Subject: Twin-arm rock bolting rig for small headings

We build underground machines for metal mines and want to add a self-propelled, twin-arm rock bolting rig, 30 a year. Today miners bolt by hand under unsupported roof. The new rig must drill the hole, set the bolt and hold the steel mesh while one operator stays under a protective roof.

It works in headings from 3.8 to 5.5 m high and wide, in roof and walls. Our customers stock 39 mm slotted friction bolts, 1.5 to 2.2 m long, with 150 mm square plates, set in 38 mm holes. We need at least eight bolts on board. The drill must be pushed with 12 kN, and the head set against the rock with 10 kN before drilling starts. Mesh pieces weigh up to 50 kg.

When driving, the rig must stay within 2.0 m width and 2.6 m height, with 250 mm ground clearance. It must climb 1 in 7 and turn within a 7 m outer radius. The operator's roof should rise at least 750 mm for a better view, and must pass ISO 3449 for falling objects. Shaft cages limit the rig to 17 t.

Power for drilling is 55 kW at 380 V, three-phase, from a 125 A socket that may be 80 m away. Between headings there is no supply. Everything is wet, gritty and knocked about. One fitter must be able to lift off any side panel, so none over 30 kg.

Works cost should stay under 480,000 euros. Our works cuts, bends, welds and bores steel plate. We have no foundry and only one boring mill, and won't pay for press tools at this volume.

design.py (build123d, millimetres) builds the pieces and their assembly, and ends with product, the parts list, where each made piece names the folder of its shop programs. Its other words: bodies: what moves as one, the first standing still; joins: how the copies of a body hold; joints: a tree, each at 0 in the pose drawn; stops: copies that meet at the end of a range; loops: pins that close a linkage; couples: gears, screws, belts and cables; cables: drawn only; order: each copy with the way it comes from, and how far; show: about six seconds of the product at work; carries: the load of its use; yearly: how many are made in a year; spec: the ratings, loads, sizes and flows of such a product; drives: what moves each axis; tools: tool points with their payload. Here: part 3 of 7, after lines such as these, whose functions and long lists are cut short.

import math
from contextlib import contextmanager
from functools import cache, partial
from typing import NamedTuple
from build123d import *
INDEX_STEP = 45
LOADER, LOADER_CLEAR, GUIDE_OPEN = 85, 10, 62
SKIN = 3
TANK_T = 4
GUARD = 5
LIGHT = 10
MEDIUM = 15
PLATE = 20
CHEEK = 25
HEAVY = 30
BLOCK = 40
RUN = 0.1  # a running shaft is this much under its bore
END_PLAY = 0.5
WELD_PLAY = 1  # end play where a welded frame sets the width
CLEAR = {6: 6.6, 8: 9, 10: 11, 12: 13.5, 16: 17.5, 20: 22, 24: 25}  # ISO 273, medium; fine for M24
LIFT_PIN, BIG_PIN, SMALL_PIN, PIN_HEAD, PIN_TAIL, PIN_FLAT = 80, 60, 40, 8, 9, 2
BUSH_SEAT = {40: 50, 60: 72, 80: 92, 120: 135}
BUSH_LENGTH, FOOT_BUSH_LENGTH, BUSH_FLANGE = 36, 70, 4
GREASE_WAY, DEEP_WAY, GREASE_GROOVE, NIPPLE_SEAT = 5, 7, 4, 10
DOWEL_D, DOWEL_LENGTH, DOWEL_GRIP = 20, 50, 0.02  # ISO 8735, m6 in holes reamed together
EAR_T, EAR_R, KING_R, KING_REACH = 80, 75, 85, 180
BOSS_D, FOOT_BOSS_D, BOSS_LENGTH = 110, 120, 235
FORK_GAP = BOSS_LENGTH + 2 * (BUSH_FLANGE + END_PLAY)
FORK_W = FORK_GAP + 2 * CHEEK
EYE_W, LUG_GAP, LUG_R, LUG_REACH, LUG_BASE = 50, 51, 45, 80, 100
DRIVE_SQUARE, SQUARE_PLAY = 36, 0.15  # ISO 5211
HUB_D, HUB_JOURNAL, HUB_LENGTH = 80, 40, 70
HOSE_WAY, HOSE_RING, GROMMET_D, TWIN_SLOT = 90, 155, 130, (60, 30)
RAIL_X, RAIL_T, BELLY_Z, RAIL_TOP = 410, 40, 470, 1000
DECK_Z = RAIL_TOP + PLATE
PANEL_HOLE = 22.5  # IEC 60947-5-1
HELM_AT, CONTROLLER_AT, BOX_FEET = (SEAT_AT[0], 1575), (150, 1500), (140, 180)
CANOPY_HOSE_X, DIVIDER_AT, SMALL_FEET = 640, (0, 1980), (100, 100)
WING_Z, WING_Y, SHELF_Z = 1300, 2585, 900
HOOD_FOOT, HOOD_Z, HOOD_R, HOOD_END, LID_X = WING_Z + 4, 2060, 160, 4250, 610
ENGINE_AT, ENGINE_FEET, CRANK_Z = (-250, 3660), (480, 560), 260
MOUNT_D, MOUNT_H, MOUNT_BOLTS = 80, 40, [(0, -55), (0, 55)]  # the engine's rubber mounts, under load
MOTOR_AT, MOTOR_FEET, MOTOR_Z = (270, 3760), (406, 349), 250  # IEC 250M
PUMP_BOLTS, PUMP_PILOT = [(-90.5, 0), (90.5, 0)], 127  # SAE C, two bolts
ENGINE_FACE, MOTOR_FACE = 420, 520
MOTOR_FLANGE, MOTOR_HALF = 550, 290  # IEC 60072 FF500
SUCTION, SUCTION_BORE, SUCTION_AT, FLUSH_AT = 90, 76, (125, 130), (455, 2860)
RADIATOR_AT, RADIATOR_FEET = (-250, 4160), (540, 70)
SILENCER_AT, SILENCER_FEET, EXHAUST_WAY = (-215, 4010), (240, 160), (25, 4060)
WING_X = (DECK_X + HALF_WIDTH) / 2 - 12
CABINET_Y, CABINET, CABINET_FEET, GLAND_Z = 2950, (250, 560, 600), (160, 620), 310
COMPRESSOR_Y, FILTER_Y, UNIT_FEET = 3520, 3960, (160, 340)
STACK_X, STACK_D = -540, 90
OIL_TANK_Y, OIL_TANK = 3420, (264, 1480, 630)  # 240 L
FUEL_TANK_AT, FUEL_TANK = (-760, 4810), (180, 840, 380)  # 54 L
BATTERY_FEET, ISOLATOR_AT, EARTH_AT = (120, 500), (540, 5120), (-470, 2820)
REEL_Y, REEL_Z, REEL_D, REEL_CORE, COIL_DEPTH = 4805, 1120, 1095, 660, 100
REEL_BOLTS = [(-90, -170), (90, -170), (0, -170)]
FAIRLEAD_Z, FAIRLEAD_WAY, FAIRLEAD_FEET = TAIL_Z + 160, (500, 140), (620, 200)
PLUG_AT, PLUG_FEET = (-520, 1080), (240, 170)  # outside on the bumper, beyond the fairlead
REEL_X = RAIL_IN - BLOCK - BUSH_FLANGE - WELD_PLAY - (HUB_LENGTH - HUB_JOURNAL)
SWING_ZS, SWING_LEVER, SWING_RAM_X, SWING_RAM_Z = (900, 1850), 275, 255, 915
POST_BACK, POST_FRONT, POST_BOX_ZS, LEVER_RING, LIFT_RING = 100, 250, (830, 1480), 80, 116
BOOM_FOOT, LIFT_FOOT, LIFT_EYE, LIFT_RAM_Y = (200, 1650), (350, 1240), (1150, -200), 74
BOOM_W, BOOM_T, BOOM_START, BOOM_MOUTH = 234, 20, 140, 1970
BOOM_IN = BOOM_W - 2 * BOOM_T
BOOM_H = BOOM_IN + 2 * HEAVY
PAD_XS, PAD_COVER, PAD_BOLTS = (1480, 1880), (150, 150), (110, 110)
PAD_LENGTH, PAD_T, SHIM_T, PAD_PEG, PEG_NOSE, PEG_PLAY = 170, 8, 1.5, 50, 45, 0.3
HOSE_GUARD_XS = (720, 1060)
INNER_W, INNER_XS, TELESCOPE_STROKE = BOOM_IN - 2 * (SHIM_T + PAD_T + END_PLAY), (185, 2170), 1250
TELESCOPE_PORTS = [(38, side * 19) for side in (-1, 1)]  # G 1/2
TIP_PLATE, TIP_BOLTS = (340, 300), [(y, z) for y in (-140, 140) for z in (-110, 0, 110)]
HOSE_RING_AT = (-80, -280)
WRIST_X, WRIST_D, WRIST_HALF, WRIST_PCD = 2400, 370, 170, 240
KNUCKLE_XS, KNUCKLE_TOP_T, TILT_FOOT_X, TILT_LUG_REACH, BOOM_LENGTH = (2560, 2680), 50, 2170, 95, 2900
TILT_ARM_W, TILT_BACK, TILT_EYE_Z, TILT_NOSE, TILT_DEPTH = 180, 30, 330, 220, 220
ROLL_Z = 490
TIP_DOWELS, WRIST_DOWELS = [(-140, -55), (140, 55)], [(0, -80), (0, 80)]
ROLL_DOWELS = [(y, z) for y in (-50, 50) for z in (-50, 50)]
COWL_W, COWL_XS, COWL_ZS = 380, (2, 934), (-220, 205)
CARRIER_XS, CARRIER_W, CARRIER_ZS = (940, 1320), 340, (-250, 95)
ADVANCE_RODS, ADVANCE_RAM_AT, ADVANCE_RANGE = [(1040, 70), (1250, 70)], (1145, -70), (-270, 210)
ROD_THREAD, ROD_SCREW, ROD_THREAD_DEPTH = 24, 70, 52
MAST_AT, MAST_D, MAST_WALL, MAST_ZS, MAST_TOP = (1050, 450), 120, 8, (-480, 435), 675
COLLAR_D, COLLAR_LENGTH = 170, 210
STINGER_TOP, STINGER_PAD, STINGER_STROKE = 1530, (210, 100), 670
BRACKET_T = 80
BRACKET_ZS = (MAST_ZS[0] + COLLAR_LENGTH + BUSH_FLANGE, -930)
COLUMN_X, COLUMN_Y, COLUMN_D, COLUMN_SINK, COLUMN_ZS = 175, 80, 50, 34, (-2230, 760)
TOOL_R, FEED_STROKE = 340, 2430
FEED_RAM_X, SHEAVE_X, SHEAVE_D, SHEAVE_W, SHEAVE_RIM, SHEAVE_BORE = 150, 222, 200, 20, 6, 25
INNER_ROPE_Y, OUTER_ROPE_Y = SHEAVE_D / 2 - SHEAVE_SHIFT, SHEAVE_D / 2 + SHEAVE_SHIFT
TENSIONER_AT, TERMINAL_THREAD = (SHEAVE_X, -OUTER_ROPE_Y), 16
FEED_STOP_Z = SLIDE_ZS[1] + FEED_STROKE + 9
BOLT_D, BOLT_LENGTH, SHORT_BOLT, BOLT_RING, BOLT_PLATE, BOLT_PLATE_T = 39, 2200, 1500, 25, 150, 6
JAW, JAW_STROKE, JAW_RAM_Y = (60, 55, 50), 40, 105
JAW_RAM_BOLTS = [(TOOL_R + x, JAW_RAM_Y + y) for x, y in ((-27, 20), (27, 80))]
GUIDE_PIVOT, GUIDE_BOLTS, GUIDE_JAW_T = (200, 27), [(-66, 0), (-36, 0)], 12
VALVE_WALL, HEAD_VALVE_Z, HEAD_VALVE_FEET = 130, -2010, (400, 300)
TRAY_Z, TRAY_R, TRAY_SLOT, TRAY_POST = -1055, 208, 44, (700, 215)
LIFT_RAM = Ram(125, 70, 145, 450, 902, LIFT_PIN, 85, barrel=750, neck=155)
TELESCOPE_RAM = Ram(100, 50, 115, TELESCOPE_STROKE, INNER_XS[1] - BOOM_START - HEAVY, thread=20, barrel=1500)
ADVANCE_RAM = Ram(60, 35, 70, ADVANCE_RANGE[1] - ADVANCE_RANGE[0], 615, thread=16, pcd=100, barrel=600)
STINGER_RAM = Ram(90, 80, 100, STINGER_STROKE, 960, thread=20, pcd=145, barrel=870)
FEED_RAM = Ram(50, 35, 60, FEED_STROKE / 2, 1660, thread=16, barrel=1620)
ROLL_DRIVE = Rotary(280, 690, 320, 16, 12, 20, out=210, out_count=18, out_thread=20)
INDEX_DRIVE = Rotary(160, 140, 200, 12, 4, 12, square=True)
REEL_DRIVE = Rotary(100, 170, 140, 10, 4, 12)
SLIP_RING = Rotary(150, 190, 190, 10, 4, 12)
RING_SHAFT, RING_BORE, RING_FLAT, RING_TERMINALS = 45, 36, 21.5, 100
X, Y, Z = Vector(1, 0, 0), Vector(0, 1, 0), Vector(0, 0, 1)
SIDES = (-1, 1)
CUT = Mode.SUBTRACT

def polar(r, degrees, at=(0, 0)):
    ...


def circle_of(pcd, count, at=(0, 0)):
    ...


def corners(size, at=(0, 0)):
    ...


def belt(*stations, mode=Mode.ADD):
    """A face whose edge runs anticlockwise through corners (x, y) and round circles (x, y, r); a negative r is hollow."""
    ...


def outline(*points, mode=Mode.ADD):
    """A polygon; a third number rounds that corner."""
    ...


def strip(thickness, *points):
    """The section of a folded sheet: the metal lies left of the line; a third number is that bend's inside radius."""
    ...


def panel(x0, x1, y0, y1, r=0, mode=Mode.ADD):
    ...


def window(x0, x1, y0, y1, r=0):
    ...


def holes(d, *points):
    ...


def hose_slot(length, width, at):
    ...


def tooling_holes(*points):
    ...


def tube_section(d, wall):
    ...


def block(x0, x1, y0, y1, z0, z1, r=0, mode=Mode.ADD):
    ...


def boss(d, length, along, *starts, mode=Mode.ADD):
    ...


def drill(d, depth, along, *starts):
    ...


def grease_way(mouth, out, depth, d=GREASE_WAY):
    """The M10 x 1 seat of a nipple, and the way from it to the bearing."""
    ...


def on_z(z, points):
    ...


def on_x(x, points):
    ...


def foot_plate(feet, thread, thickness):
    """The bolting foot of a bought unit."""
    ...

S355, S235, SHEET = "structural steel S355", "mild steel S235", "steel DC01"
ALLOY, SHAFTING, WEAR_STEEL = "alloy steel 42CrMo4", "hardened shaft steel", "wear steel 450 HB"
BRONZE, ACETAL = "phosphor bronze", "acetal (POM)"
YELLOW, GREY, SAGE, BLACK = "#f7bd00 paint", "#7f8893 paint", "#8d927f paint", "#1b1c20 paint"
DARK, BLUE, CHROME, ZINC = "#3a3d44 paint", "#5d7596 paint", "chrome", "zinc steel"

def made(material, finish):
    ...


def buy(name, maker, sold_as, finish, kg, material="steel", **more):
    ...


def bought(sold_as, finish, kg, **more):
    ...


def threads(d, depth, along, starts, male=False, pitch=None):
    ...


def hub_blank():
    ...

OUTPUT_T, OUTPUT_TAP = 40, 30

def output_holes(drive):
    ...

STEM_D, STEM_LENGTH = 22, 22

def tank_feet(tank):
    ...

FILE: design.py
@bought("T-handle screw latch M10 x 16", "black plastic", 0.12, threads=threads(10, 16, -Z, [(0, 0, 0)], True))
def make_hood_latch():
    with BuildPart() as latch:
        boss(40, 8, Z, (0, 0, 0))
        with BuildSketch(Plane.XY.offset(8)):
            SlotOverall(100, 28, rotation=90)
        extrude(amount=14)
        boss(10, 16, -Z, (0, 0, 0))
    return latch.part


@bought("weld-on fold-flat chest handle 120 mm", YELLOW, 0.25)
def make_hood_handle():
    with BuildPart() as handle:
        with BuildSketch():
            RectangleRounded(120, 70, 18)
            RectangleRounded(104, 54, 10, mode=CUT)
            panel(-40, 40, 20, 45)
        extrude(amount=8)
    return handle.part


# ---------------------------------------------------------------- Tanks

FILLER_D, FILLER_Y = 40, 250


def tank_base(tank):
    with BuildPart() as base:
        with BuildSketch():
            RectangleRounded(tank[0] + 10, tank_feet(tank)[1] + 36, 10)
            holes(CLEAR[10], *corners(tank_feet(tank)))
        extrude(amount=LIGHT)
    return base.part


def tank_wrap(tank, ports):
    w, length, h = tank
    with BuildPart() as wrap:
        with BuildSketch(Plane.YZ):
            strip(TANK_T, (length / 2, 0), (length / 2, h, 6), (-length / 2, h))
        extrude(amount=w / 2 - TANK_T, both=True)
        for _, d, x, y in ports:
            drill(d, TANK_T, -Z, (x, y, h))
    return wrap.part

def tank_side(tank, fittings=()):
    _, length, h = tank
    with BuildPart() as side:
        with BuildSketch():
            outline((-length / 2, 0), (length / 2, 0), (length / 2, h, 10), (-length / 2, h))
            for _, d, y, z in fittings:
                holes(d, (y, z))
        extrude(amount=TANK_T)
    return side.part


def tank_end(tank):
    w, _, h = tank
    with BuildPart() as end:
        with BuildSketch():
            panel(TANK_T - w / 2, w / 2 - TANK_T, 0, h - TANK_T)
        extrude(amount=TANK_T)
    return end.part


FILTER_BOWL, FILTER_INLET = 130, Vector(0, 95, 41)
OIL_PORTS = [("Filler neck", FILLER_D, 0, FILLER_Y), ("Return filter", FILTER_BOWL + 2, 40, 2 * FILLER_Y), ("Tank head", FILLER_D, 0, -2 * FILLER_Y)]
FUEL_PORTS = [("Filler neck", FILLER_D, 0, FILLER_Y), ("Tank head", FILLER_D, 0, -FILLER_Y)]
CLEANING_HOLE, DRAIN_HOLE = 250, 20
OIL_OUTLET = [("Suction valve", SUCTION_BORE, MOTOR_AT[1] - MOTOR_FACE - SUCTION_AT[1] - OIL_TANK_Y, DECK_Z + MOTOR_Z + SUCTION_AT[0] - WING_Z - LIGHT)]
OIL_SERVICE = [("Drain plug", DRAIN_HOLE, 60, 22), *[("Cleaning cover", CLEANING_HOLE, side * OIL_TANK[1] / 4, OIL_TANK[2] / 2) for side in SIDES]]


@made(S235, DARK)
def make_oil_tank_base():
    return tank_base(OIL_TANK)


@made(S235, DARK)
def make_oil_tank_wrap():
    return tank_wrap(OIL_TANK, OIL_PORTS)


@made(S235, DARK)
def make_oil_tank_side():
    return tank_side(OIL_TANK, OIL_SERVICE)


@made(S235, DARK)
def make_oil_tank_pump_side():
    return tank_side(OIL_TANK, OIL_OUTLET)


@made(S235, DARK)
def make_oil_tank_baffle():
    """It stands between return and suction; its cut corners let the tank drain."""
    half = OIL_TANK[0] / 2 - TANK_T
    with BuildPart() as baffle:
        with BuildSketch():
            outline((40 - half, 0), (half - 40, 0), (half, 40), (half, 380), (-half, 380), (-half, 40))
        extrude(amount=TANK_T)
    return baffle.part


@made(S235, DARK)
def make_oil_tank_end():
    return tank_end(OIL_TANK)


@made(S235, SAGE)
def make_fuel_tank_base():
    return tank_base(FUEL_TANK)


@made(S235, SAGE)
def make_fuel_tank_wrap():
    return tank_wrap(FUEL_TANK, FUEL_PORTS)


@made(S235, SAGE)
def make_fuel_tank_side():
    return tank_side(FUEL_TANK)


@made(S235, SAGE)
def make_fuel_tank_end():
    return tank_end(FUEL_TANK)


@bought("weld-on filler neck with breather cap and strainer", ZINC, 0.5)
def make_filler_neck():
    with BuildPart() as neck:
        boss(60, 30, Z, (0, 0, 0))
        boss(76, 22, Z, (0, 0, 30))
        drill(FILLER_D, 30, Z, (0, 0, 0))
    return neck.part


@bought("weld-on tank head with dip tube, strainer, level and temperature switch 24 V", ZINC, 2)
def make_tank_head():
    with BuildPart() as head:
        boss(70, 55, Z, (0, 0, 0))
        boss(FILLER_D - 4, 340, -Z, (0, 0, 0))
    return head.part


@bought("in-tank return filter 400 L/min, 10 um, G 1 1/2, with bypass valve, clogging indicator and weld-on ring", ZINC, 9)
def make_return_filter():
    with BuildPart() as unit:
        boss(FILTER_BOWL + 6, 74, Z, (0, 0, 0))
        chamfer(unit.edges().sort_by(Axis.Z)[-1], 1)
        boss(FILTER_BOWL + 36, 8, Z, (0, 0, 0))
        boss(62, FILTER_INLET.Y, -Y, FILTER_INLET)
        boss(FILTER_BOWL, 400, -Z, (0, 0, 0))
    return unit.part


@bought("weld-on suction flange with lockable butterfly valve and hose tail, DN 80", ZINC, 4)
def make_suction_valve():
    with BuildPart() as valve:
        boss(130, 50, Z, (0, 0, 0))
        boss(SUCTION, 90, Z, (0, 0, 0))
        boss(24, 90, Y, (0, 0, 30))
        block(-12, 130, 84, 92, 18, 42)
        Hole(SUCTION_BORE / 2)
    return valve.part


@bought(f"tank cleaning cover {CLEANING_HOLE} with weld-on ring, gasket and screws", ZINC, 4.5)
def make_cleaning_cover():
    with BuildPart() as cover:
        boss(CLEANING_HOLE + 60, 16, Z, (0, 0, 0))
        boss(16, 6, Z, *on_z(16, circle_of(CLEANING_HOLE + 32, 6)))
        drill(CLEANING_HOLE, 11, Z, (0, 0, 0))
    return cover.part


@bought("magnetic drain plug G 1/2 in a weld-on socket", ZINC, 0.15)
def make_drain_plug():
    with BuildPart() as plug:
        boss(34, 15, Z, (0, 0, 0))
        with BuildSketch():
            RegularPolygon(11, 6, major_radius=False)
        extrude(amount=24)
    return plug.part


# ---------------------------------------------------------------- Power pack


def pump_face(y, z):
    return [(x, -y, z) for x, _ in PUMP_BOLTS]


def pump_seat(y, z):
    drill(PUMP_PILOT, 14, Y, (0, -y, z))
    drill(16, 30, Y, *pump_face(y, z))


@bought(f"fail-safe bell mount {MOUNT_D} x {MOUNT_H}, M12, oil-resistant rubber between a cast base and a steel cap, 200 kg, 450 N/mm", ZINC, 0.9, material=ZINC,
        threads=threads(12, 25, -Z, [(0, 0, MOUNT_H)]))
def make_engine_mount():
    with BuildPart() as mount:
        with BuildSketch():
            belt((*MOUNT_BOLTS[1], 14), (0, 0, MOUNT_D / 2), (*MOUNT_BOLTS[0], 14), (0, 0, MOUNT_D / 2))
            holes(CLEAR[10], *MOUNT_BOLTS)
        extrude(amount=LIGHT)
        with BuildSketch(Plane.XZ):
            outline((0, LIGHT), (30, LIGHT), (30, 15), (MOUNT_D / 2, 15), (MOUNT_D / 2, MOUNT_H, 12), (0, MOUNT_H))
        revolve()
        drill(12, 25, -Z, (0, 0, MOUNT_H))
    return mount.part


@bought("four-cylinder diesel engine 81 kW, 480 N m, 24 V starter and alternator, SAE 3 housing with SAE C pump drive", DARK, 430,
        threads=threads(16, 30, Y, pump_face(ENGINE_FACE, CRANK_Z)))
def make_diesel_engine():
    with BuildPart() as engine:
        for side in SIDES:
            block(-275, 275, side * (ENGINE_FEET[1] / 2 - 40), side * (ENGINE_FEET[1] / 2 + 40), MOUNT_H, MOUNT_H + PLATE)
        drill(CLEAR[12], PLATE, Z, *on_z(MOUNT_H, corners(ENGINE_FEET)))
        block(-140, 140, -310, 310, 10, 200, 20)  # sump
        block(-180, 180, -320, 330, 170, 600, 25)  # crankcase
        block(-120, 120, -310, 320, 570, 780, 35)  # head and rocker cover
        boss(450, ENGINE_FACE - 330, Y, (0, -ENGINE_FACE, CRANK_Z))  # flywheel housing
        boss(300, 700, Y, (0, -340, CRANK_Z))
        for side in SIDES:
            boss(90, 520, Y, (side * 150, -260, 650))  # manifolds
        boss(170, 170, Y, (185, -90, 700))  # turbocharger
        boss(130, 190, Y, (-215, 20, 470))  # alternator
        boss(110, 220, Y, (-215, -230, 300))  # starter
        boss(90, 60, Y, (0, 320, 480))
        boss(440, 35, Y, (0, 375, 480))  # fan
        pump_seat(ENGINE_FACE, CRANK_Z)
    return engine.part


@bought("three-phase motor IEC 250M B35, 55 kW, 380 V, 1480 rpm, with SAE C bell housing and coupling", BLUE, 450,
        threads=threads(16, 30, Y, pump_face(MOTOR_FACE, MOTOR_Z)))
def make_main_motor():
    with BuildPart() as motor:
        with BuildSketch(Plane.XZ):
            with Locations((0, MOTOR_Z)):
                Circle(170)
                with PolarLocations(180, 13, -30, 260):
                    Rectangle(50, 10)
        extrude(amount=MOTOR_HALF, both=True)
        foot_plate(MOTOR_FEET, 20, HEAVY)
        block(-110, 110, -200, 200, 0, 130)
        boss(420, 160, Y, (0, MOTOR_HALF, MOTOR_Z))  # fan cowl
        boss(MOTOR_FLANGE, HEAVY, -Y, (0, -MOTOR_HALF, MOTOR_Z))
        boss(260, MOTOR_FACE - MOTOR_HALF, -Y, (0, -MOTOR_HALF, MOTOR_Z))  # bell housing
        block(-100, 100, -220, 0, MOTOR_Z + 150, MOTOR_Z + 320, 10)  # terminal box
        pump_seat(MOTOR_FACE, MOTOR_Z)
    return motor.part


def pump_flange():
    with BuildPart() as flange:
        with BuildSketch():
            belt((*PUMP_BOLTS[1], 22), (0, 0, 80), (*PUMP_BOLTS[0], 22), (0, 0, 80))
            holes(CLEAR[16], *PUMP_BOLTS)
        extrude(amount=PLATE)
        boss(PUMP_PILOT - RUN, 12, -Z, (0, 0, 0))
    return flange.part


@bought("closed-circuit piston pump 71 cm3 with twin gear pump 22 + 22 cm3, relief and check valves, SAE C", BLACK, 62)
def make_travel_pump():
    with BuildPart() as pump:
        add(pump_flange())
        block(-68, 68, -100, 100, 15, 270, 14)
        boss(110, 100, Z, (0, 0, 265))
    return pump.part


@bought("tandem variable piston pump 100 + 45 cm3 with gear pump, relief and check valves, SAE C, 210 bar", BLACK, 95)
def make_main_pump():
    with BuildPart() as pump:
        add(pump_flange())
        block(-68, 68, -105, 105, 15, 250, 14)
        block(-62, 62, -85, 85, 230, 410, 14)
        boss(100, 70, Z, (0, 0, 405))
        block(-55, 70, 60, SUCTION_AT[0] + 55, SUCTION_AT[1] - 55, SUCTION_AT[1] + 55, 8)  # suction elbow, SAE 3 in
    return pump.part


@bought("engine radiator with charge cooler, 70 kW, and a 20 kW section for the travel oil", BLACK, 48, material="aluminium")
def make_radiator():
    with BuildPart() as radiator:
        foot_plate(RADIATOR_FEET, 10, LIGHT)
        block(-250, 250, -50, 50, 0, 800, 8)
        with BuildSketch(Plane.XZ.offset(-50)):
            with Locations((0, 420)), GridLocations(0, 60, 1, 10):
                Rectangle(440, 40)
        extrude(amount=100, mode=CUT)
    return radiator.part


@bought("exhaust purifier and silencer", "stainless steel", 22)
def make_silencer():
    with BuildPart() as silencer:
        foot_plate(SILENCER_FEET, 10, LIGHT)
        block(-50, 50, -80, 80, 0, 60)
        boss(190, 420, Y, (0, -210, 130))
        boss(70, 330, Z, (0, 140, 130))
    return silencer.part


@bought("dry air filter with intake stack and rain cap", YELLOW, 9)
def make_air_filter():
    reach, top = STACK_X + WING_X, HOOD_Z + 80 - WING_Z
    with BuildPart() as cleaner:
        boss(STACK_D, 320, -Z, (reach, 0, top))
        fillet(cleaner.edges().sort_by(Axis.Z)[-1], 30)
        foot_plate(UNIT_FEET, 10, LIGHT)
        boss(230, 620, Z, (0, 0, 0))
        boss(70, reach, X, (0, 0, 570))
    return cleaner.part


@bought("hydraulically driven air compressor 6.8 L/s, 7 bar", BLUE, 45)
def make_compressor():
    with BuildPart() as compressor:
        foot_plate(UNIT_FEET, 10, LIGHT)
        block(-90, 90, -140, 140, 0, 220, 15)
        for y in (-70, 70):
            boss(90, 170, Z, (0, y, 210))
            boss(130, 8, Z, *[(0, y, 260 + 28 * k) for k in range(5)])
    return compressor.part


@bought("hydraulically driven water booster pump 80 L/min, 12 bar", BLUE, 28)
def make_water_pump():
    with BuildPart() as pump:
        foot_plate(UNIT_FEET, 10, LIGHT)
        block(-40, 40, -110, 110, 0, 70)
        boss(120, 280, Y, (0, -140, 115))
        boss(180, 70, Y, (0, -120, 115))
        boss(45, 130, Z, (0, -85, 115))
    return pump.part


@bought("shell and tube oil cooler, water cooled, 30 kW, 250 L/min, oil ports G 1 1/2", DARK, 30)
def make_oil_cooler():
    with BuildPart() as cooler:
        foot_plate(UNIT_FEET, 10, LIGHT)
        block(-40, 40, -110, 110, 0, 50)
        boss(140, 380, Y, (0, -190, 95))
        boss(62, 100, Z, (0, -120, 95), (0, 120, 95))
    return cooler.part


@bought("flushing valve: three 2/2 solenoid valves 24 V with check valves, water or air to the drill, and water to the drain, 16 bar", "brass", 5, material="brass")
def make_flushing_valve():
    with BuildPart() as valve:
        foot_plate(SMALL_FEET, 10, LIGHT)
        block(-32, 32, -70, 70, 0, 110, 5)
        boss(40, 55, Z, *[(0, y, 110) for y in (-45, 0, 45)])
    return valve.part


@bought("starter battery 12 V 120 Ah in a bolt-down tray", "black plastic", 36, material="PP")
def make_battery():
    with BuildPart() as battery:
        foot_plate(BATTERY_FEET, 10, LIGHT)
        block(-88, 88, -230, 230, 0, 225, 6)
        boss(18, 20, Z, (0, -190, 225), (0, 190, 225))
    return battery.part


@bought("lockable battery isolator 24 V with 250 A fuse, in a bolt-down box, IP67", "black plastic", 2.2, material="PA6")
def make_battery_isolator():
    with BuildPart() as isolator:
        foot_plate(BOX_FEET, 10, LIGHT)
        block(-50, 50, -70, 70, 0, 110, 8)
        boss(50, 20, Z, (0, 0, 110))
        block(-8, 8, -35, 35, 125, 155, 3)
    return isolator.part


@bought("weld-on earth bar with three stainless studs and nuts", "stainless steel", 0.9)
def make_earth_bar():
    with BuildPart() as bar:
        block(-15, 15, -60, 60, 0, 25)
        boss(17, 14, Z, *[(0, y, 25) for y in (-40, 0, 40)])
    return bar.part


SWITCH_CABINET = "steel switch cabinet 560 x 600 x 250, IP65, with mounting plate, glands, earth stud, earthed and gasketed door, and a padlockable 160 A main switch that locks the door"
CABINET_WALL, CABINET_BACK, MAIN_SWITCH_AT = 2, 12, (-15, -CABINET[1] / 2, 200)
GEAR_HALF, GEAR_FEET = 48, [(0, -62), (0, 62)]
SWITCHGEAR = [("Main breaker", 190, 430), ("Contactor", 60, 430), ("Contactor", -60, 430), ("Contactor", -180, 430), ("Interlock", -120, 430),
              ("Power supply", 170, 190), ("Star-delta timer", 80, 190), ("Overload relay", 20, 190), ("Fuse block", -58, 190), ("Safety relay", -120, 190)]
GEAR_HOLES = on_x(CABINET[0] / 2 - CABINET_BACK, [(y, z + dz) for _, y, z in SWITCHGEAR for _, dz in GEAR_FEET])
DOOR_HOLES = on_x(-CABINET[0] / 2, corners((CABINET[1] - 30, CABINET[2] - 50), (0, CABINET[2] / 2)))


@bought(SWITCH_CABINET, DARK, 34, threads=threads(8, CABINET_BACK, X, GEAR_HOLES) + threads(8, 20, X, DOOR_HOLES))
def make_cabinet():
    x, y, h = CABINET[0] / 2, CABINET[1] / 2, CABINET[2]
    with BuildPart() as cabinet:
        block(-x, x, -y, y, 0, h)
        foot_plate(CABINET_FEET, 10, LIGHT)
        block(20 - x, x - CABINET_BACK, CABINET_WALL - y, y - CABINET_WALL, LIGHT, h - CABINET_WALL, mode=CUT)
        block(-x, 0, 30 - y, y - 30, 40, h - 40, mode=CUT)
        drill(8, CABINET_BACK, X, *GEAR_HOLES)
        drill(8, 20, X, *DOOR_HOLES)
        drill(PANEL_HOLE, CABINET_WALL, Y, MAIN_SWITCH_AT)
    return cabinet.part


@bought(SWITCH_CABINET, "#c0281e plastic", 1.4, material="PA6-GF30 V0")
def make_main_switch():
    """Its handle is reached through the opening in the hood's front."""
    with BuildPart() as switch:
        block(-40, 40, -GEAR_HALF, GEAR_HALF, -CABINET_WALL - 70, -CABINET_WALL)
        boss(STEM_D, CABINET_WALL, -Z, (0, 0, 0))
        block(-40, 40, -40, 40, 0, 14)
        block(-9, 9, -45, 45, 10, 45, 4)
    return switch.part


@bought(SWITCH_CABINET, DARK, 7.8)
def make_cabinet_door():
    with BuildPart() as door:
        with BuildSketch():
            panel(-CABINET[1] / 2, CABINET[1] / 2, 5, CABINET[2] - 5, 8)
            holes(CLEAR[8], *[(y, z) for _, y, z in DOOR_HOLES])
        extrude(amount=SKIN)
    return door.part


def switchgear(width, depth):
    with BuildPart() as unit:
        block(-width / 2, width / 2, -75, 75, 0, 8)
        block(-width / 2, width / 2, -GEAR_HALF, GEAR_HALF, 0, depth - 25)
        block(-width / 2, width / 2, -25, 25, 0, depth)
        drill(CLEAR[8], 8, Z, *on_z(0, GEAR_FEET))
    return unit.part


for name, sold_as, width, depth, kg in (
    ("Main breaker", "moulded-case breaker 125 A, 380 V, with earth fault and phase sequence relay", 105, 110, 2.2),
    ("Contactor", "contactor 80 A AC-3, 380 V, 24 V coil", 85, 130, 1.6),
    ("Interlock", "mechanical and electrical interlock for two contactors, 2 NC", 35, 110, 0.2),
    ("Star-delta timer", "star-delta timing relay 24 V with start input, line, star and delta outputs, 1 to 30 s, 50 ms pause", 22.5, 115, 0.2),
    ("Power supply", "power supply and battery charger 380 V to 24 V, 40 A, fused", 130, 140, 3.3),
    ("Overload relay", "thermal overload relay 55 to 70 A", 75, 110, 0.6),
    ("Fuse block", "fuse block 24 V, 8 ways, 5 to 40 A", 54, 95, 0.3),
    ("Safety relay", "two-channel safety relay 24 V, 3 NO", 45, 115, 0.3),
):
    buy(name, partial(switchgear, width, depth), sold_as, "light grey plastic", kg, "PA6-GF30 V0")


# ---------------------------------------------------------------- Cable reel


@made(S235, YELLOW)
def make_reel_flange():
    with BuildPart() as flange:
        with BuildSketch():
            tube_section(REEL_D, (REEL_D - 50) / 2)
            holes(130, *circle_of((REEL_D + REEL_CORE) / 2, 10))
            holes(150, *circle_of(REEL_CORE - 260, 4))
        extrude(amount=LIGHT)
    return flange.part


@made(S235, YELLOW)
def make_reel_drum():
    with BuildPart() as drum:
        with BuildSketch():
            panel(LIGHT - REEL_X, REEL_X - LIGHT, REEL_CORE / 2 - GUARD, REEL_CORE / 2)
        revolve(axis=Axis.X, revolution_arc=359.9)
        drill(40, REEL_CORE, Z, (0, 0, 0))
    return drum.part


REEL_PLATE_R = 115
REEL_NIPPLE = (0, REEL_PLATE_R, BLOCK - BUSH_LENGTH / 2), Y


@made(S355, GREY)
def make_reel_bearing_plate():
    with BuildPart() as plate:
        with BuildSketch():
            belt((-125, -205), (125, -205), (0, 0, REEL_PLATE_R))
            holes(BUSH_SEAT[BIG_PIN], (0, 0))
            holes(20, *REEL_BOLTS)
            tooling_holes(*corners((190, 120), (0, -60)))
            holes(10, *circle_of(REEL_DRIVE.pcd, 4), *circle_of(SLIP_RING.pcd, 4))
        extrude(amount=BLOCK)
        grease_way(*REEL_NIPPLE, REEL_PLATE_R, DEEP_WAY)
    return plate.part


RING_SCREW_Z = (HUB_JOURNAL + HUB_LENGTH) / 2


@made(S355, DARK)
def make_slip_ring_hub():
    with BuildPart() as hub:
        add(hub_blank())
        Hole(RING_SHAFT / 2)
        drill(10, HUB_D / 2, X, (-HUB_D / 2, 0, RING_SCREW_Z))
    return hub.part


@bought("four-roller cable fairlead, opening 400 x 60, rollers 70", ZINC, 19)
def make_fairlead():
    with BuildPart() as fairlead:
        foot_plate(FAIRLEAD_FEET, 12, LIGHT)
        block(-285, 285, -112, 112, 0, 165)
        block(-277, 277, -104, 104, 0, 165, mode=CUT)
        for side in SIDES:
            boss(70, 560, X, (-280, side * 65, 45))
            boss(70, 216, Y, (side * 235, -108, 128))
    return fairlead.part


@bought("push-in rubber cable bush with strain relief, 30 mm cable, 40 mm hole", "black rubber", 0.04, material="rubber")
def make_cable_bush():
    with BuildPart() as bush:
        boss(41, GUARD, Z, (0, 0, -1))
        boss(50, 30, -Z, (0, 0, -1))
        Hole(15)
    return bush.part


PLUG_TAIL = Vector(130, 0, 85)


@bought("mains plug IEC 60309, 125 A, 400 V, 3P + E, IP67, in its parking socket", "#c0281e plastic", 3.5, material="PA6")
def make_mains_plug():
    with BuildPart() as plug:
        with BuildSketch(Plane(PLUG_TAIL)):
            outline((0, 0), (0, 30), (-130, 50), (-140, 68), (-170, 68), (-170, 60), (-260, 60), (-260, 0))
        revolve(axis=Axis(PLUG_TAIL, X))
        foot_plate(PLUG_FEET, 12, LIGHT)
        block(-120, -50, -40, 40, 0, PLUG_TAIL.Z)
    return plug.part


@bought("trailing cable 3 x 35 + 16 mm2, 1 kV, 100 m, as wound", "black rubber", 260, material="rubber")
def make_trailing_cable():
    with BuildPart() as coil:
        with BuildSketch(Plane.YZ):
            tube_section(REEL_CORE + 2 * COIL_DEPTH, COIL_DEPTH)
        extrude(amount=REEL_X - LIGHT, both=True)
    return coil.part


# ---------------------------------------------------------------- Swing post and boom


@made(S355, YELLOW)
def make_swing_cheek():
    low, high = POST_BOX_ZS[0], SWING_ZS[1] + 55
    with BuildPart() as cheek:
        with BuildSketch():
            belt((POST_BACK, low), (POST_FRONT, low), (POST_FRONT + 60, RAIL_TOP, -60), (*LIFT_FOOT, 88), (*BOOM_FOOT, 110), (POST_BACK + 100, high), (POST_BACK, high))
            holes(LIFT_RING + 0.4, BOOM_FOOT, LIFT_FOOT)
        extrude(amount=CHEEK)
    return cheek.part


def pin_ring(d, bore, thickness):  # the pin bores lie in welded rings
    with BuildPart() as ring:
        with BuildSketch():
            tube_section(d, (d - bore) / 2)
        extrude(amount=thickness)
        chamfer(ring.edges().filter_by(GeomType.CIRCLE), 1)
    return ring.part


@made(S355, YELLOW)
def make_lever_ring():
    return pin_ring(LEVER_RING, BIG_PIN, HEAVY)


@made(S355, YELLOW)
def make_lift_ring():
    return pin_ring(LIFT_RING, LIFT_PIN, CHEEK)


@made(S355, YELLOW)
def make_swing_web():
    with BuildPart() as web:
        with BuildSketch():
            panel(-FORK_GAP / 2, FORK_GAP / 2, SWING_ZS[0] + EAR_T / 2, SWING_ZS[1] - EAR_T / 2)
            window(-60, 60, BOOM_FOOT[1] - 40, BOOM_FOOT[1] + 90, 40)  # for the telescope's two hoses
        extrude(amount=PLATE)
    return web.part


@made(S355, YELLOW)
def make_swing_front():  # with the lid it closes the post into a box
    with BuildPart() as plate:
        with BuildSketch():
            panel(-FORK_GAP / 2, FORK_GAP / 2, *POST_BOX_ZS)
        extrude(amount=PLATE)
    return plate.part


@made(S355, YELLOW)
def make_swing_lid():
    with BuildPart() as lid:
        with BuildSketch():
            panel(POST_BACK + PLATE, POST_FRONT, -FORK_GAP / 2, FORK_GAP / 2)
        extrude(amount=PLATE)
    return lid.part


@made(S355, YELLOW)
def make_swing_lever():
    """It embraces the post and has an eye for each of the two cylinders."""
    half, eye = FORK_W / 2, 62
    with BuildPart() as lever:
        with BuildSketch():
            belt((0, -SWING_LEVER, eye), (20, 0, SWING_LEVER + 60), (0, SWING_LEVER, eye), (POST_BACK - 40, half + 40, 40), (POST_FRONT, half), (POST_FRONT, -half),
                 (POST_BACK - 40, -half - 40, 40))
            holes(LEVER_RING + 0.4, *[(0, side * SWING_LEVER) for side in SIDES])
        extrude(amount=HEAVY)
    return lever.part


def pad_holes():
    with Locations(*[(x, 0) for x in PAD_XS]):
        holes(PAD_PEG, (0, 0))
        holes(12, *corners(PAD_BOLTS))


@made(S355, YELLOW)
def make_boom_side():
    half = BOOM_H / 2
    with BuildPart() as side:
        with BuildSketch():
            belt((BOOM_START, -half), (BOOM_MOUTH, -half), (BOOM_MOUTH, half), (BOOM_START, half), (0, 0, EAR_R))
            holes(FOOT_BOSS_D + 0.4, (0, 0))
            pad_holes()
        extrude(amount=BOOM_T)
    return side.part


@made(S355, YELLOW)
def make_boom_flange():
    with BuildPart() as flange:
        with BuildSketch():
            panel(BOOM_START, BOOM_MOUTH, -BOOM_IN / 2, BOOM_IN / 2)
            pad_holes()
        extrude(amount=HEAVY)
    return flange.part


@made(S355, YELLOW)
def make_boom_bulkhead():  # both fittings of the telescope cylinder stand in its slot
    with BuildPart() as wall:
        with BuildSketch():
            Rectangle(BOOM_IN, BOOM_IN)
            holes(CLEAR[20], (0, 0))
            hose_slot(96, 46, (0, TELESCOPE_PORTS[0][0] + 6))
        extrude(amount=HEAVY)
    return wall.part


@made(S355, YELLOW)
def make_boom_collar():
    with BuildPart() as collar:
        with BuildSketch():
            RectangleRounded(BOOM_W + 40, BOOM_H + 40, 20)
            RectangleRounded(BOOM_IN + 6, BOOM_IN + 6, 10, mode=CUT)
        extrude(amount=PLATE)
    return collar.part


@made(S355, YELLOW)
def make_lift_lug():
    with BuildPart() as lug:
        with BuildSketch():
            belt((*LIFT_EYE, 80), (LIFT_EYE[0] + 150, 20, 20), (LIFT_EYE[0] - 150, 20, 20))
            holes(LIFT_PIN, LIFT_EYE)
            tooling_holes(*corners((160, 90), (LIFT_EYE[0], -45)))
        extrude(amount=CHEEK)
    return lug.part


PIN_SPACER, EYE_SPACER = FORK_GAP - BOOM_W, 2 * LIFT_RAM_Y - LIFT_RAM.eye - END_PLAY


def spacer_ring(length):
    with BuildPart() as spacer:
        with BuildSketch():
            tube_section(LIFT_RING, (LIFT_RING - LIFT_PIN) / 2)
        extrude(amount=length)
        chamfer(spacer.edges().filter_by(GeomType.CIRCLE), 0.5)
    return spacer.part


@made(S355, ZINC)
def make_pin_spacer():  # faced to suit the welded boom's width
    return spacer_ring(PIN_SPACER)


@made(S355, ZINC)
def make_eye_spacer():  # it holds the two lift cylinders apart
    return spacer_ring(EYE_SPACER)


@made(S235, YELLOW)
def make_hose_guard():
    half, top = BOOM_IN / 2 - 5, BOOM_H / 2 + 110
    with BuildPart() as guard:
        with BuildSketch(Plane.YZ.offset(HOSE_GUARD_XS[0])):
            strip(GUARD, (half, BOOM_H / 2), (half, top, 8), (-half, top, 8), (-half, BOOM_H / 2))
        extrude(amount=HOSE_GUARD_XS[1] - HOSE_GUARD_XS[0])
    return guard.part


def pad_plate(thickness):
    """It reaches over both webs of the inner boom. The four of a station lie edge to face, so that none can turn on its peg."""
    with BuildPart() as pad:
        with BuildSketch():
            panel(-PAD_LENGTH / 2, PAD_LENGTH / 2, END_PLAY - INNER_W / 2, BOOM_IN / 2 - WELD_PLAY, 10)
            holes(PEG_NOSE, (0, 0))
        extrude(amount=thickness)
    return pad.part


@made(BRONZE, "bronze")
def make_wear_pad():
    return pad_plate(PAD_T)


@made("stainless steel 304", "stainless steel")
def make_pad_shim():  # it sets the play of the inner boom
    return pad_plate(SHIM_T)


def pad_peg(wall):
    """It holds a pad against the drag of the inner boom, and takes the grease from the cover to the sliding face."""
    with BuildPart() as peg:
        boss(PAD_PEG - PEG_PLAY, wall - RUN, -Z, (0, 0, 0))
        boss(PEG_NOSE - PEG_PLAY, wall + PAD_T, -Z, (0, 0, 0))
        chamfer(peg.edges().sort_by(Axis.Z)[0], 0.5)
        Hole(GREASE_WAY / 2)
    return peg.part


@made(BRONZE, "bronze")
def make_side_pad_peg():
    return pad_peg(BOOM_T)


@made(BRONZE, "bronze")
def make_flange_pad_peg():
    return pad_peg(HEAVY)


@made(S235, BLACK)
def make_pad_cover():
    with BuildPart() as cover:
        with BuildSketch():
            RectangleRounded(*PAD_COVER, 15)
            holes(CLEAR[12], *corners(PAD_BOLTS))
        extrude(amount=MEDIUM)
        grease_way(Z * MEDIUM, Z, MEDIUM)
    return cover.part


# The inner boom is a box with square corners, so that the pads bear straight on its webs
# Its seams are dressed flush; it is phosphated and runs greased


@made(S355, "blackened steel")
def make_inner_boom_flange():
    with BuildPart() as flange:
        with BuildSketch():
            panel(*INNER_XS, -INNER_W / 2, INNER_W / 2)
        extrude(amount=CHEEK)
    return flange.part


@made(S355, "blackened steel")
def make_inner_boom_web():
    with BuildPart() as web:
        with BuildSketch():
            panel(*INNER_XS, CHEEK - INNER_W / 2, INNER_W / 2 - CHEEK)
        extrude(amount=MEDIUM)
    return web.part


@made(S355, "blackened steel")
def make_inner_boom_tail():  # it keeps the box square under the rear pads
    with BuildPart() as tail:
        with BuildSketch():
            RectangleRounded(INNER_W - 12, INNER_W - 12, 10)
            holes(TELESCOPE_RAM.tube + 5, (0, 0))
        extrude(amount=LIGHT)
    return tail.part


@made(S355, YELLOW)
def make_boom_tip_plate():
    with BuildPart() as plate:
        with BuildSketch():
            RectangleRounded(*TIP_PLATE, 25)
            holes(CLEAR[20], (0, 0), *TIP_BOLTS)
            holes(DOWEL_D, *TIP_DOWELS)
        extrude(amount=HEAVY)
    return plate.part


@made(S235, YELLOW)
def make_hose_hanger():
    with BuildPart() as hanger:
        with BuildSketch():
            belt((40, -TIP_PLATE[1] / 2), (-140, -TIP_PLATE[1] / 2), (*HOSE_RING_AT, HOSE_RING / 2 + 15))
            holes(HOSE_RING, HOSE_RING_AT)
        extrude(amount=PLATE)
    return hanger.part


@bought(f"push-in rubber edge ring for a {HOSE_RING} mm hole in {PLATE} mm plate", "black rubber", 0.08, material="rubber")
def make_ring_liner():
    r, half = HOSE_RING / 2, PLATE / 2
    with BuildPart() as liner:
        with BuildSketch(Plane.XZ):
            lip = [(r - 4, -half - 4, 6), (r + 6, -half - 4), (r + 6, -half), (r + 0.5, -half)]
            outline(*lip, *[(x, -z, *rest) for x, z, *rest in lip[::-1]])
        revolve()
    return liner.part


# ---------------------------------------------------------------- Wrist

WRIST_ACTUATOR = "helical hydraulic rotary actuator 36 kN m, holds 87 kN m, 92 deg, foot mounted, two output flanges, holding valve, 210 bar"
WRIST_FOOT, KNUCKLE_ROOF = INNER_XS[1] + HEAVY - WRIST_X, WRIST_HALF + SHIM_T
WRIST_HOLES = circle_of(WRIST_PCD, 12)


def wrist_spool(play):
    mode = CUT if play else Mode.ADD
    boss(130 + play, 2 * WRIST_HALF, Z, (0, 0, -WRIST_HALF), mode=mode)
    for side in SIDES:
        boss(WRIST_PCD + 55 + play, OUTPUT_T + play, Z * -side, (0, 0, side * WRIST_HALF), mode=mode)


@bought(WRIST_ACTUATOR, BLACK, 170, threads=threads(20, HEAVY, X, on_x(WRIST_FOOT, TIP_BOLTS)))
def make_wrist_actuator_housing():
    w, h = TIP_PLATE[0] / 2, TIP_PLATE[1] / 2
    with BuildPart() as housing:
        Cylinder(WRIST_D / 2, 2 * WRIST_HALF - 20)
        chamfer(housing.edges().filter_by(GeomType.CIRCLE), 10)
        block(WRIST_FOOT, WRIST_FOOT + HEAVY, -w, w, -h, h)
        block(WRIST_FOOT, 0, -100, 100, -h, h)
        drill(20, HEAVY, X, *on_x(WRIST_FOOT, TIP_BOLTS))
        drill(DOWEL_D, HEAVY, X, *on_x(WRIST_FOOT, TIP_DOWELS))
        drill(50, 20, X, (WRIST_FOOT, 0, 0))
        wrist_spool(RUN)
    return housing.part


@bought(WRIST_ACTUATOR, DARK, 68, threads=[t for side in SIDES for t in threads(20, OUTPUT_TAP, Z * -side, on_z(side * WRIST_HALF, WRIST_HOLES))])
def make_wrist_actuator_shaft():
    with BuildPart() as shaft:
        wrist_spool(0)
        for side in SIDES:
            drill(20, OUTPUT_TAP, Z * -side, *on_z(side * WRIST_HALF, WRIST_HOLES))
            drill(DOWEL_D, OUTPUT_TAP, Z * -side, *on_z(side * WRIST_HALF, WRIST_DOWELS))
    return shaft.part


def knuckle_plate(thickness, *tail):
    half = FORK_W / 2
    with BuildPart() as plate:
        with BuildSketch():
            belt((KNUCKLE_XS[1], -half), (KNUCKLE_XS[1], half), *tail)
            with Locations((WRIST_X, 0)):
                holes(CLEAR[20], *WRIST_HOLES)
                holes(DOWEL_D, *WRIST_DOWELS)
        extrude(amount=thickness)
    return plate.part


@made(S355, BLACK)
def make_knuckle_top():
    return knuckle_plate(KNUCKLE_TOP_T, (WRIST_X, 0, FORK_W / 2), (TILT_FOOT_X + 20, 0, 120), (WRIST_X, 0, FORK_W / 2))


@made(S355, BLACK)
def make_knuckle_bottom():
    return knuckle_plate(CHEEK, (WRIST_X, 0, FORK_W / 2))


@made("stainless steel 304", "stainless steel")
def make_knuckle_shim():  # chosen to fill the play between the welded fork and the actuator
    with BuildPart() as shim:
        with BuildSketch():
            tube_section(FORK_W, 90)
            holes(CLEAR[20], *WRIST_HOLES)
            holes(DOWEL_D + 0.4, *WRIST_DOWELS)
        extrude(amount=SHIM_T)
    return shim.part


@made(S355, BLACK)
def make_tilt_lug():
    with BuildPart() as lug:
        with BuildSketch():
            belt((TILT_LUG_REACH, -LUG_BASE / 2), (TILT_LUG_REACH, 80), (0, 0, LUG_R))
            holes(SMALL_PIN, (0, 0))
        extrude(amount=PLATE)
    return lug.part


@made(S355, BLACK)
def make_knuckle_cheek():
    with BuildPart() as cheek:
        with BuildSketch():
            belt((KNUCKLE_XS[0], -WRIST_HALF), (KNUCKLE_XS[1], -WRIST_HALF), (BOOM_LENGTH, 0, 95), (KNUCKLE_XS[1], KNUCKLE_ROOF), (KNUCKLE_XS[0], KNUCKLE_ROOF))
            holes(BIG_PIN, (BOOM_LENGTH, 0))
            tooling_holes(*corners((200, 200), (KNUCKLE_XS[1] + 20, 0)))
        extrude(amount=CHEEK)
    return cheek.part


@made(S355, BLACK)
def make_knuckle_web():
    with BuildPart() as web:
        with BuildSketch():
            panel(-FORK_GAP / 2, FORK_GAP / 2, -WRIST_HALF, KNUCKLE_ROOF)
            holes(120, (0, 0))
        extrude(amount=MEDIUM)
    return web.part


ROLL_FLANGE_R = ROLL_DRIVE.pcd / 2 + 22
TILT_TOP, TILT_HEEL, TILT_CHIN = ROLL_Z + TILT_DEPTH / 2, 50, 260
TILT_FRONT = (Vector(70, 0, 20), Vector(TILT_NOSE - 1, 0, ROLL_Z - TILT_DEPTH / 2 - 7))

@made(S355, BLACK)
def make_tilt_arm():
    with BuildPart() as arm:
        with BuildSketch():
            belt((0, 0, EAR_R + 5), (TILT_NOSE, TILT_CHIN), (TILT_NOSE, TILT_TOP + 60), (TILT_BACK, TILT_TOP), (TILT_BACK, TILT_EYE_Z - 70))
            holes(BOSS_D + 0.4, (0, 0))
        extrude(amount=PLATE)
    return arm.part


@made(S355, BLACK)
def make_tilt_back():
    with BuildPart() as back:
        with BuildSketch():
            panel(PLATE - TILT_ARM_W / 2, TILT_ARM_W / 2 - PLATE, TILT_HEEL, TILT_TOP)
        extrude(amount=PLATE)
    return back.part


@made(S355, BLACK)
def make_tilt_front():
    with BuildPart() as plate:
        with BuildSketch():
            panel(0, round((TILT_FRONT[1] - TILT_FRONT[0]).length), PLATE - TILT_ARM_W / 2, TILT_ARM_W / 2 - PLATE)
        extrude(amount=MEDIUM)
    return plate.part


@made(S355, BLACK)
def make_tilt_deck():  # two close the frame into a box
    with BuildPart() as deck:
        with BuildSketch():
            panel(TILT_BACK + PLATE, TILT_NOSE, PLATE - TILT_ARM_W / 2, TILT_ARM_W / 2 - PLATE)
        extrude(amount=LIGHT)
    return deck.part


@made(S355, BLACK)
def make_roll_flange():
    r = ROLL_FLANGE_R
    with BuildPart() as flange:
        with BuildSketch():
            belt((0, 0, r), (r, r + 10), (-r, r + 10))
            holes(125, (0, 0))
            holes(ROLL_DRIVE.thread, *circle_of(ROLL_DRIVE.pcd, ROLL_DRIVE.count))
            holes(DOWEL_D, *[(side * ROLL_DRIVE.pcd / 2, 0) for side in SIDES])
        extrude(amount=HEAVY)
    return flange.part


COWL_STAY_XS, COWL_BOLT_Y = (360, 720), ROLL_FLANGE_R - PLATE / 2


@made(S235, BLACK)
def make_cowl_stay():
    root, tip, top = TILT_NOSE + HEAVY, COWL_STAY_XS[1] + 25, COWL_ZS[1] - SKIN
    with BuildPart() as stay:
        with BuildSketch():
            outline((root, top - 80), (tip, top - 40), (tip, top), (COWL_STAY_XS[0] - 30, top), (root, top - 12))
        extrude(amount=PLATE)
        drill(8, 24, -Y, *[(x, top, PLATE / 2) for x in COWL_STAY_XS])
    return stay.part


def cowl_line(r):
    return [(COWL_XS[1], COWL_ZS[1]), (290, COWL_ZS[1], r), (COWL_XS[0], COWL_ZS[1] - 30, r)]


@made(SHEET, YELLOW)
def make_cowl_wrap():
    with BuildPart() as wrap:
        with BuildSketch(Plane.XZ):
            strip(SKIN, *cowl_line(40), (COWL_XS[0], -90))
        extrude(amount=COWL_W / 2 - SKIN, both=True)
        drill(CLEAR[8], SKIN, -Z, *[(x, side * COWL_BOLT_Y, COWL_ZS[1]) for x in COWL_STAY_XS for side in SIDES])
    return wrap.part


@made(SHEET, YELLOW)
def make_cowl_side():
    with BuildPart() as side:
        with BuildSketch():
            outline(*cowl_line(40 + SKIN), (COWL_XS[0], COWL_ZS[0], 70), (COWL_XS[1], COWL_ZS[0]))
            with Locations((COWL_XS[1] - 80, COWL_ZS[1] - 65)):
                SlotOverall(110, 35, mode=CUT)
        extrude(amount=SKIN)
    return side.part


# ---------------------------------------------------------------- Head carrier and mast

ROLL_SCREWS = [(y, z) for z, y in output_holes(ROLL_DRIVE) if z < CARRIER_ZS[1] - PLATE]  # none behind the upper guide


@made(S355, YELLOW)
def make_carrier_back():
    """Its seat on the roll actuator is masked for painting, and goes on bare and dry."""
    with BuildPart() as back:
        with BuildSketch():
            panel(-CARRIER_W / 2, CARRIER_W / 2, CARRIER_ZS[0], CARRIER_ZS[1] + BLOCK)
            holes(CLEAR[ROLL_DRIVE.out_thread], *ROLL_SCREWS)
            holes(DOWEL_D, *[(y, z) for z, y in ROLL_DOWELS])
        extrude(amount=CHEEK)
    return back.part


GUIDE_NIPPLES = [((x, CARRIER_W / 2, BLOCK - BUSH_LENGTH / 2), Y) for x, _ in ADVANCE_RODS]


@made(S355, YELLOW)
def make_carrier_guide():
    with BuildPart() as guide:
        with BuildSketch():
            panel(CARRIER_XS[0] + CHEEK, CARRIER_XS[1], -CARRIER_W / 2, CARRIER_W / 2)
            holes(BUSH_SEAT[BIG_PIN], *ADVANCE_RODS)
            holes(ADVANCE_RAM.tube + 4, ADVANCE_RAM_AT)
            holes(10, *circle_of(ADVANCE_RAM.pcd, 4, ADVANCE_RAM_AT))
            tooling_holes(*corners((240, 280), (ADVANCE_RAM_AT[0], 0)))
        extrude(amount=BLOCK)
        for nipple in GUIDE_NIPPLES:
            grease_way(*nipple, CARRIER_W / 2 - ADVANCE_RODS[0][1])
        drill(8, 24, -X, *[(CARRIER_XS[1], side * 150, BLOCK / 2) for side in SIDES])
    return guide.part


@made(S355, YELLOW)
def make_carrier_side():
    with BuildPart() as side:
        with BuildSketch():
            panel(*CARRIER_XS, CARRIER_ZS[0], CARRIER_ZS[1] + BLOCK, 8)
            window(1090, 1180, -190, -120, 15)
        extrude(amount=MEDIUM)
    return side.part


@made(S355, YELLOW)
def make_carrier_mast_side():
    with BuildPart() as side:
        add(make_carrier_side())
        drill(26, MEDIUM, Z, *[(x, floor + z, 0) for (x, _, z), _ in GUIDE_NIPPLES for floor in CARRIER_ZS])
    return side.part


CARRIER_LID_BOLTS = [(side * 150, z + BLOCK / 2) for side in SIDES for z in CARRIER_ZS]


@made(SHEET, YELLOW)
def make_carrier_lid():
    with BuildPart() as lid:
        with BuildSketch():
            panel(-CARRIER_W / 2 - MEDIUM, CARRIER_W / 2 + MEDIUM, CARRIER_ZS[0], CARRIER_ZS[1] + BLOCK, 8)
            holes(CLEAR[8], *CARRIER_LID_BOLTS)
        extrude(amount=SKIN)
    return lid.part


@made(SHAFTING, CHROME)
def make_advance_rod():
    with BuildPart() as rod:
        boss(BIG_PIN - RUN, MAST_ZS[1] - MAST_ZS[0], Z, (0, 0, MAST_ZS[0]))
        drill(ROD_THREAD, ROD_THREAD_DEPTH, Z, (0, 0, MAST_ZS[0]))
        drill(ROD_THREAD, ROD_THREAD_DEPTH, -Z, (0, 0, MAST_ZS[1]))
    return rod.part


MAST_NECK = COLLAR_D / 2 + 12


@made(S355, YELLOW)
def make_mast_head():
    with BuildPart() as head:
        with BuildSketch():
            belt((*ADVANCE_RODS[0], 80), (*ADVANCE_RAM_AT, 100), (*ADVANCE_RODS[1], 135), (MAST_AT[0] + MAST_NECK + 60, 290, -60), (*MAST_AT, MAST_NECK))
            holes(MAST_D, MAST_AT)
            holes(CLEAR[ROD_THREAD], *ADVANCE_RODS)
            holes(CLEAR[16], ADVANCE_RAM_AT)
        extrude(amount=HEAVY)
    return head.part


@made(S235, YELLOW)
def make_mast_crown():
    folds, height = [(972, 30), (1120, -160), (1378, 40)], 110
    with BuildPart() as crown:
        with BuildSketch():
            strip(LIGHT, (968, 400), *[(*corner, 16) for corner in folds], (1250, 195))
        extrude(amount=height)
        for start, end, opening in zip(folds, folds[1:], ((100, 56), (220, 14))):
            along = Vector(end) - Vector(start)
            with BuildSketch(Plane(Vector(*start, height / 2) + along / 2, x_dir=along, z_dir=along.cross(Z))):
                SlotOverall(*opening)
            extrude(amount=-LIGHT, mode=CUT)
    return crown.part


@made(S355, YELLOW)
def make_mast_foot():
    with BuildPart() as foot:
        with BuildSketch():
            belt((*ADVANCE_RODS[0], 55), (*ADVANCE_RODS[1], 55), (MAST_AT[0] + MAST_NECK + 60, 290, -60), (*MAST_AT, MAST_NECK),
                 (MAST_AT[0] - MAST_NECK - 30, 305, -30), (*TRAY_POST, 50), (930, 130, -35))
            holes(MAST_D + 2, MAST_AT)
            holes(CLEAR[ROD_THREAD], *ADVANCE_RODS)
        extrude(amount=HEAVY)
    return foot.part


def mast_collar():
    with BuildPart() as collar:
        with BuildSketch():
            tube_section(COLLAR_D, (COLLAR_D - MAST_D) / 2)
        extrude(amount=COLLAR_LENGTH)
    return collar.part


@made(S355, YELLOW)
def make_lower_mast_collar():
    return mast_collar()


@made(S355, YELLOW)
def make_upper_mast_collar():
    with BuildPart() as collar:
        add(mast_collar())
        drill(10, 20, -Z, *on_z(COLLAR_LENGTH, circle_of(STINGER_RAM.pcd, 4)))
    return collar.part


MAST_BOTTOM = COLUMN_ZS[0] + 15


@made(S355, CHROME)
def make_mast_column():
    with BuildPart() as column:
        with BuildSketch(Plane.XY.offset(MAST_BOTTOM)):
            tube_section(MAST_D - 2 * RUN, MAST_WALL - RUN)
        extrude(amount=MAST_TOP - 5 - MAST_BOTTOM)
    return column.part


@made(S355, DARK)
def make_mast_plug():
    with BuildPart() as plug:
        boss(MAST_D - 2 * MAST_WALL - 0.4, 40, Z, (0, 0, 0))
        chamfer(plug.edges().sort_by(Axis.Z)[-1], 1)
        boss(MAST_D - 8, 12, -Z, (0, 0, 0))
        with BuildSketch(Plane.XY.offset(-12)):
            Rectangle(DRIVE_SQUARE, DRIVE_SQUARE)
        extrude(amount=52, mode=CUT)
    return plug.part


@made(S355, YELLOW)
def make_thrust_collar():
    with BuildPart() as collar:
        with BuildSketch():
            tube_section(COLLAR_D, (COLLAR_D - MAST_D) / 2)
        extrude(amount=BLOCK)
        for across in (X, Y):
            drill(10, COLLAR_D, across, Z * (BLOCK / 2) - across * (COLLAR_D / 2))
    return collar.part


STINGER_SOCKET = 20


@made(ALLOY, "blackened steel")
def make_stinger_pad():
    r, h = STINGER_PAD[0] / 2, STINGER_PAD[1]
    with BuildPart() as pad:
        with BuildSketch(Plane.XZ):
            outline((0, 0), (55, 0), (62, h - 45), (r, h - 25), (r, h), (0, h))
        revolve()
        drill(STINGER_RAM.rod + 0.5, STINGER_SOCKET, Z, (0, 0, 0))
        drill(CLEAR[20], h, Z, (0, 0, 0))
        drill(34, h, Z, (0, 0, STINGER_SOCKET + CHEEK))
    return pad.part


# ---------------------------------------------------------------- Turret: the drill feed lies along x, the bolt feed along y

FEED_TURNS = (0, 2 * INDEX_STEP)
COLUMNS = [(COLUMN_X, side * COLUMN_Y) for side in SIDES]


def both_feeds(*points):
    return [*points, *[(-y, x, *r) for x, y, *r in points]]


BRACKET_NIPPLE = (20, -COLUMN_Y - 25, BRACKET_T / 2), -Y


@made(S355, YELLOW)
def make_cross_bracket():
    reach, half, notch = COLUMN_X - 15, COLUMN_Y + 10, FEED_RAM.tube / 2 + 6
    with BuildPart() as bracket:
        with BuildSketch():
            outline((-half - 15, -half - 15, 100), (reach - 50, -half - 15), (reach - 30, -half, 12), (reach, -half), (reach, half), (half, half, 12),
                    (half, reach), (-half, reach), (-half, reach - 30, 12), (-half - 15, reach - 50))
            holes(BUSH_SEAT[MAST_D], (0, 0))
            holes(COLUMN_D, *both_feeds(*COLUMNS))
            tooling_holes(*[polar(90, turn) for turn in range(0, 360, 90)])
            window(FEED_RAM_X - notch, 2 * reach, -notch, notch, notch - 1)
            window(-notch, notch, FEED_RAM_X - notch, 2 * reach, notch - 1)
        extrude(amount=BRACKET_T)
        grease_way(*BRACKET_NIPPLE, COLUMN_Y)
        for side in SIDES:
            drill(12, 40, -X, (reach, side * COLUMN_Y, BRACKET_T / 2))
            drill(12, 40, -Y, (side * COLUMN_Y, reach, BRACKET_T / 2))
        drill(12, 26, -Z, *on_z(BRACKET_T, both_feeds(*ANCHOR_BOLTS)))
    return bracket.part


@made(SHAFTING, CHROME)
def make_guide_column():
    with BuildPart() as column:
        boss(COLUMN_D, COLUMN_ZS[1] - COLUMN_ZS[0], Z, (0, 0, COLUMN_ZS[0]))
        drill(16, 34, Z, (0, 0, COLUMN_ZS[0]))
        drill(16, 34, -Z, (0, 0, COLUMN_ZS[1]))
        drill(12, COLUMN_D, -Y, (0, COLUMN_D / 2, FEED_STOP_Z))
        for z in BRACKET_ZS:
            with Locations(Plane((COLUMN_D / 2, 0, z + BRACKET_T / 2), z_dir=X)):
                CounterSinkHole(CLEAR[12] / 2, COLUMN_SINK / 2, COLUMN_D, 90)
    return column.part


@made(S355, BLACK)
def make_turret_foot():
    """An ear takes the fixed end of each feed rope; beside it the edge stands back for the return sheave."""
    edge, ear, hollow = 30, 24, 20
    back = [polar(math.hypot(VALVE_WALL + 25, 150), 225 + side * math.degrees(math.atan2(150, VALVE_WALL + 25))) for side in SIDES]
    with BuildPart() as foot:
        with BuildSketch():
            belt(*both_feeds((*TENSIONER_AT, ear), (COLUMN_X + edge + hollow, 50 - OUTER_ROPE_Y, -hollow), (*COLUMNS[1], edge)), *back)
            holes(TERMINAL_THREAD, *both_feeds(TENSIONER_AT))
            holes(CLEAR[16], *both_feeds(*COLUMNS, (FEED_RAM_X, 0)))
            holes(BUSH_SEAT[BIG_PIN] + 2, (0, 0))
            holes(INDEX_DRIVE.thread, *circle_of(INDEX_DRIVE.pcd, 4))
        extrude(amount=CHEEK)
    return foot.part


RESIN_AT, RESIN_D, RESIN_WALL = polar(TOOL_R, INDEX_STEP), 40, 4


@made(S355, BLACK)
def make_turret_top():
    """It ends short of the bolt's line, so that a bolt swings in from the side and its plate rises past."""
    wing, edge = JAW_RAM_Y + 90, 50
    with BuildPart() as top:
        with BuildSketch():
            belt((*COLUMNS[0], 40), (TOOL_R, -wing, edge), (TOOL_R, 0, 65), (TOOL_R, wing, edge), (*RESIN_AT, 45), (COLUMN_Y + 20, COLUMN_X + edge),
                 (-COLUMN_Y, COLUMN_X, edge), (30, 30, -90))
            holes(CLEAR[16], *both_feeds(*COLUMNS))
            holes(74, (TOOL_R, 0))
            holes(CLEAR[12], *[(side * GUIDE_PIVOT[1], GUIDE_PIVOT[0] + x) for x, _ in GUIDE_BOLTS for side in SIDES])
            holes(RESIN_D + 0.4, RESIN_AT)
            holes(8, *JAW_RAM_BOLTS, *[(2 * TOOL_R - x, -y) for x, y in JAW_RAM_BOLTS])
        extrude(amount=CHEEK)
    return top.part


GUIDE_ACTUATOR = f"hydraulic rotary actuator 60 N m, {GUIDE_OPEN} deg, 210 bar, flanged shaft"
GUIDE_BACK, GUIDE_FACE, GUIDE_JAW_BOLTS = 78, -BLOCK - 12, [(-15, 0), (15, 0)]


def guide_journal(play):
    mode = CUT if play else Mode.ADD
    boss(30 + play, 25, Z, (0, 0, -BLOCK - 1), mode=mode)
    boss(42 + play, 14 + 2 * play, Z, (0, 0, -22 - play), mode=mode)


@bought(GUIDE_ACTUATOR, BLACK, 1.4, threads=threads(12, 20, -Z, on_z(0, GUIDE_BOLTS)))
def make_guide_actuator_housing():
    half = GUIDE_PIVOT[1] - 1
    with BuildPart() as housing:
        block(-GUIDE_BACK, half, -half, half, -BLOCK, 0)
        drill(12, 20, -Z, *on_z(0, GUIDE_BOLTS))
        guide_journal(RUN)
    return housing.part


@bought(GUIDE_ACTUATOR, "steel", 0.4, threads=threads(8, 11, Z, on_z(GUIDE_FACE, GUIDE_JAW_BOLTS)))
def make_guide_actuator_shaft():
    with BuildPart() as shaft:
        boss(48, -GUIDE_FACE - BLOCK - END_PLAY, Z, (0, 0, GUIDE_FACE))
        guide_journal(0)
        drill(8, 11, Z, *on_z(GUIDE_FACE, GUIDE_JAW_BOLTS))
    return shaft.part


@made(WEAR_STEEL, BLACK)
def make_guide_jaw():
    """Two close round the bolt and lead it into the hole; they open for its plate."""
    x, y = TOOL_R - GUIDE_PIVOT[0], -GUIDE_PIVOT[1]
    with BuildPart() as jaw:
        with BuildSketch():
            belt((0, 0, 24), (x - 40, y + END_PLAY), (x + 36, y + END_PLAY), (x + 16, y + 20, 20))
            holes(BOLT_D + 3, (x, y))
            holes(CLEAR[8], *GUIDE_JAW_BOLTS)
        extrude(amount=GUIDE_JAW_T)
    return jaw.part
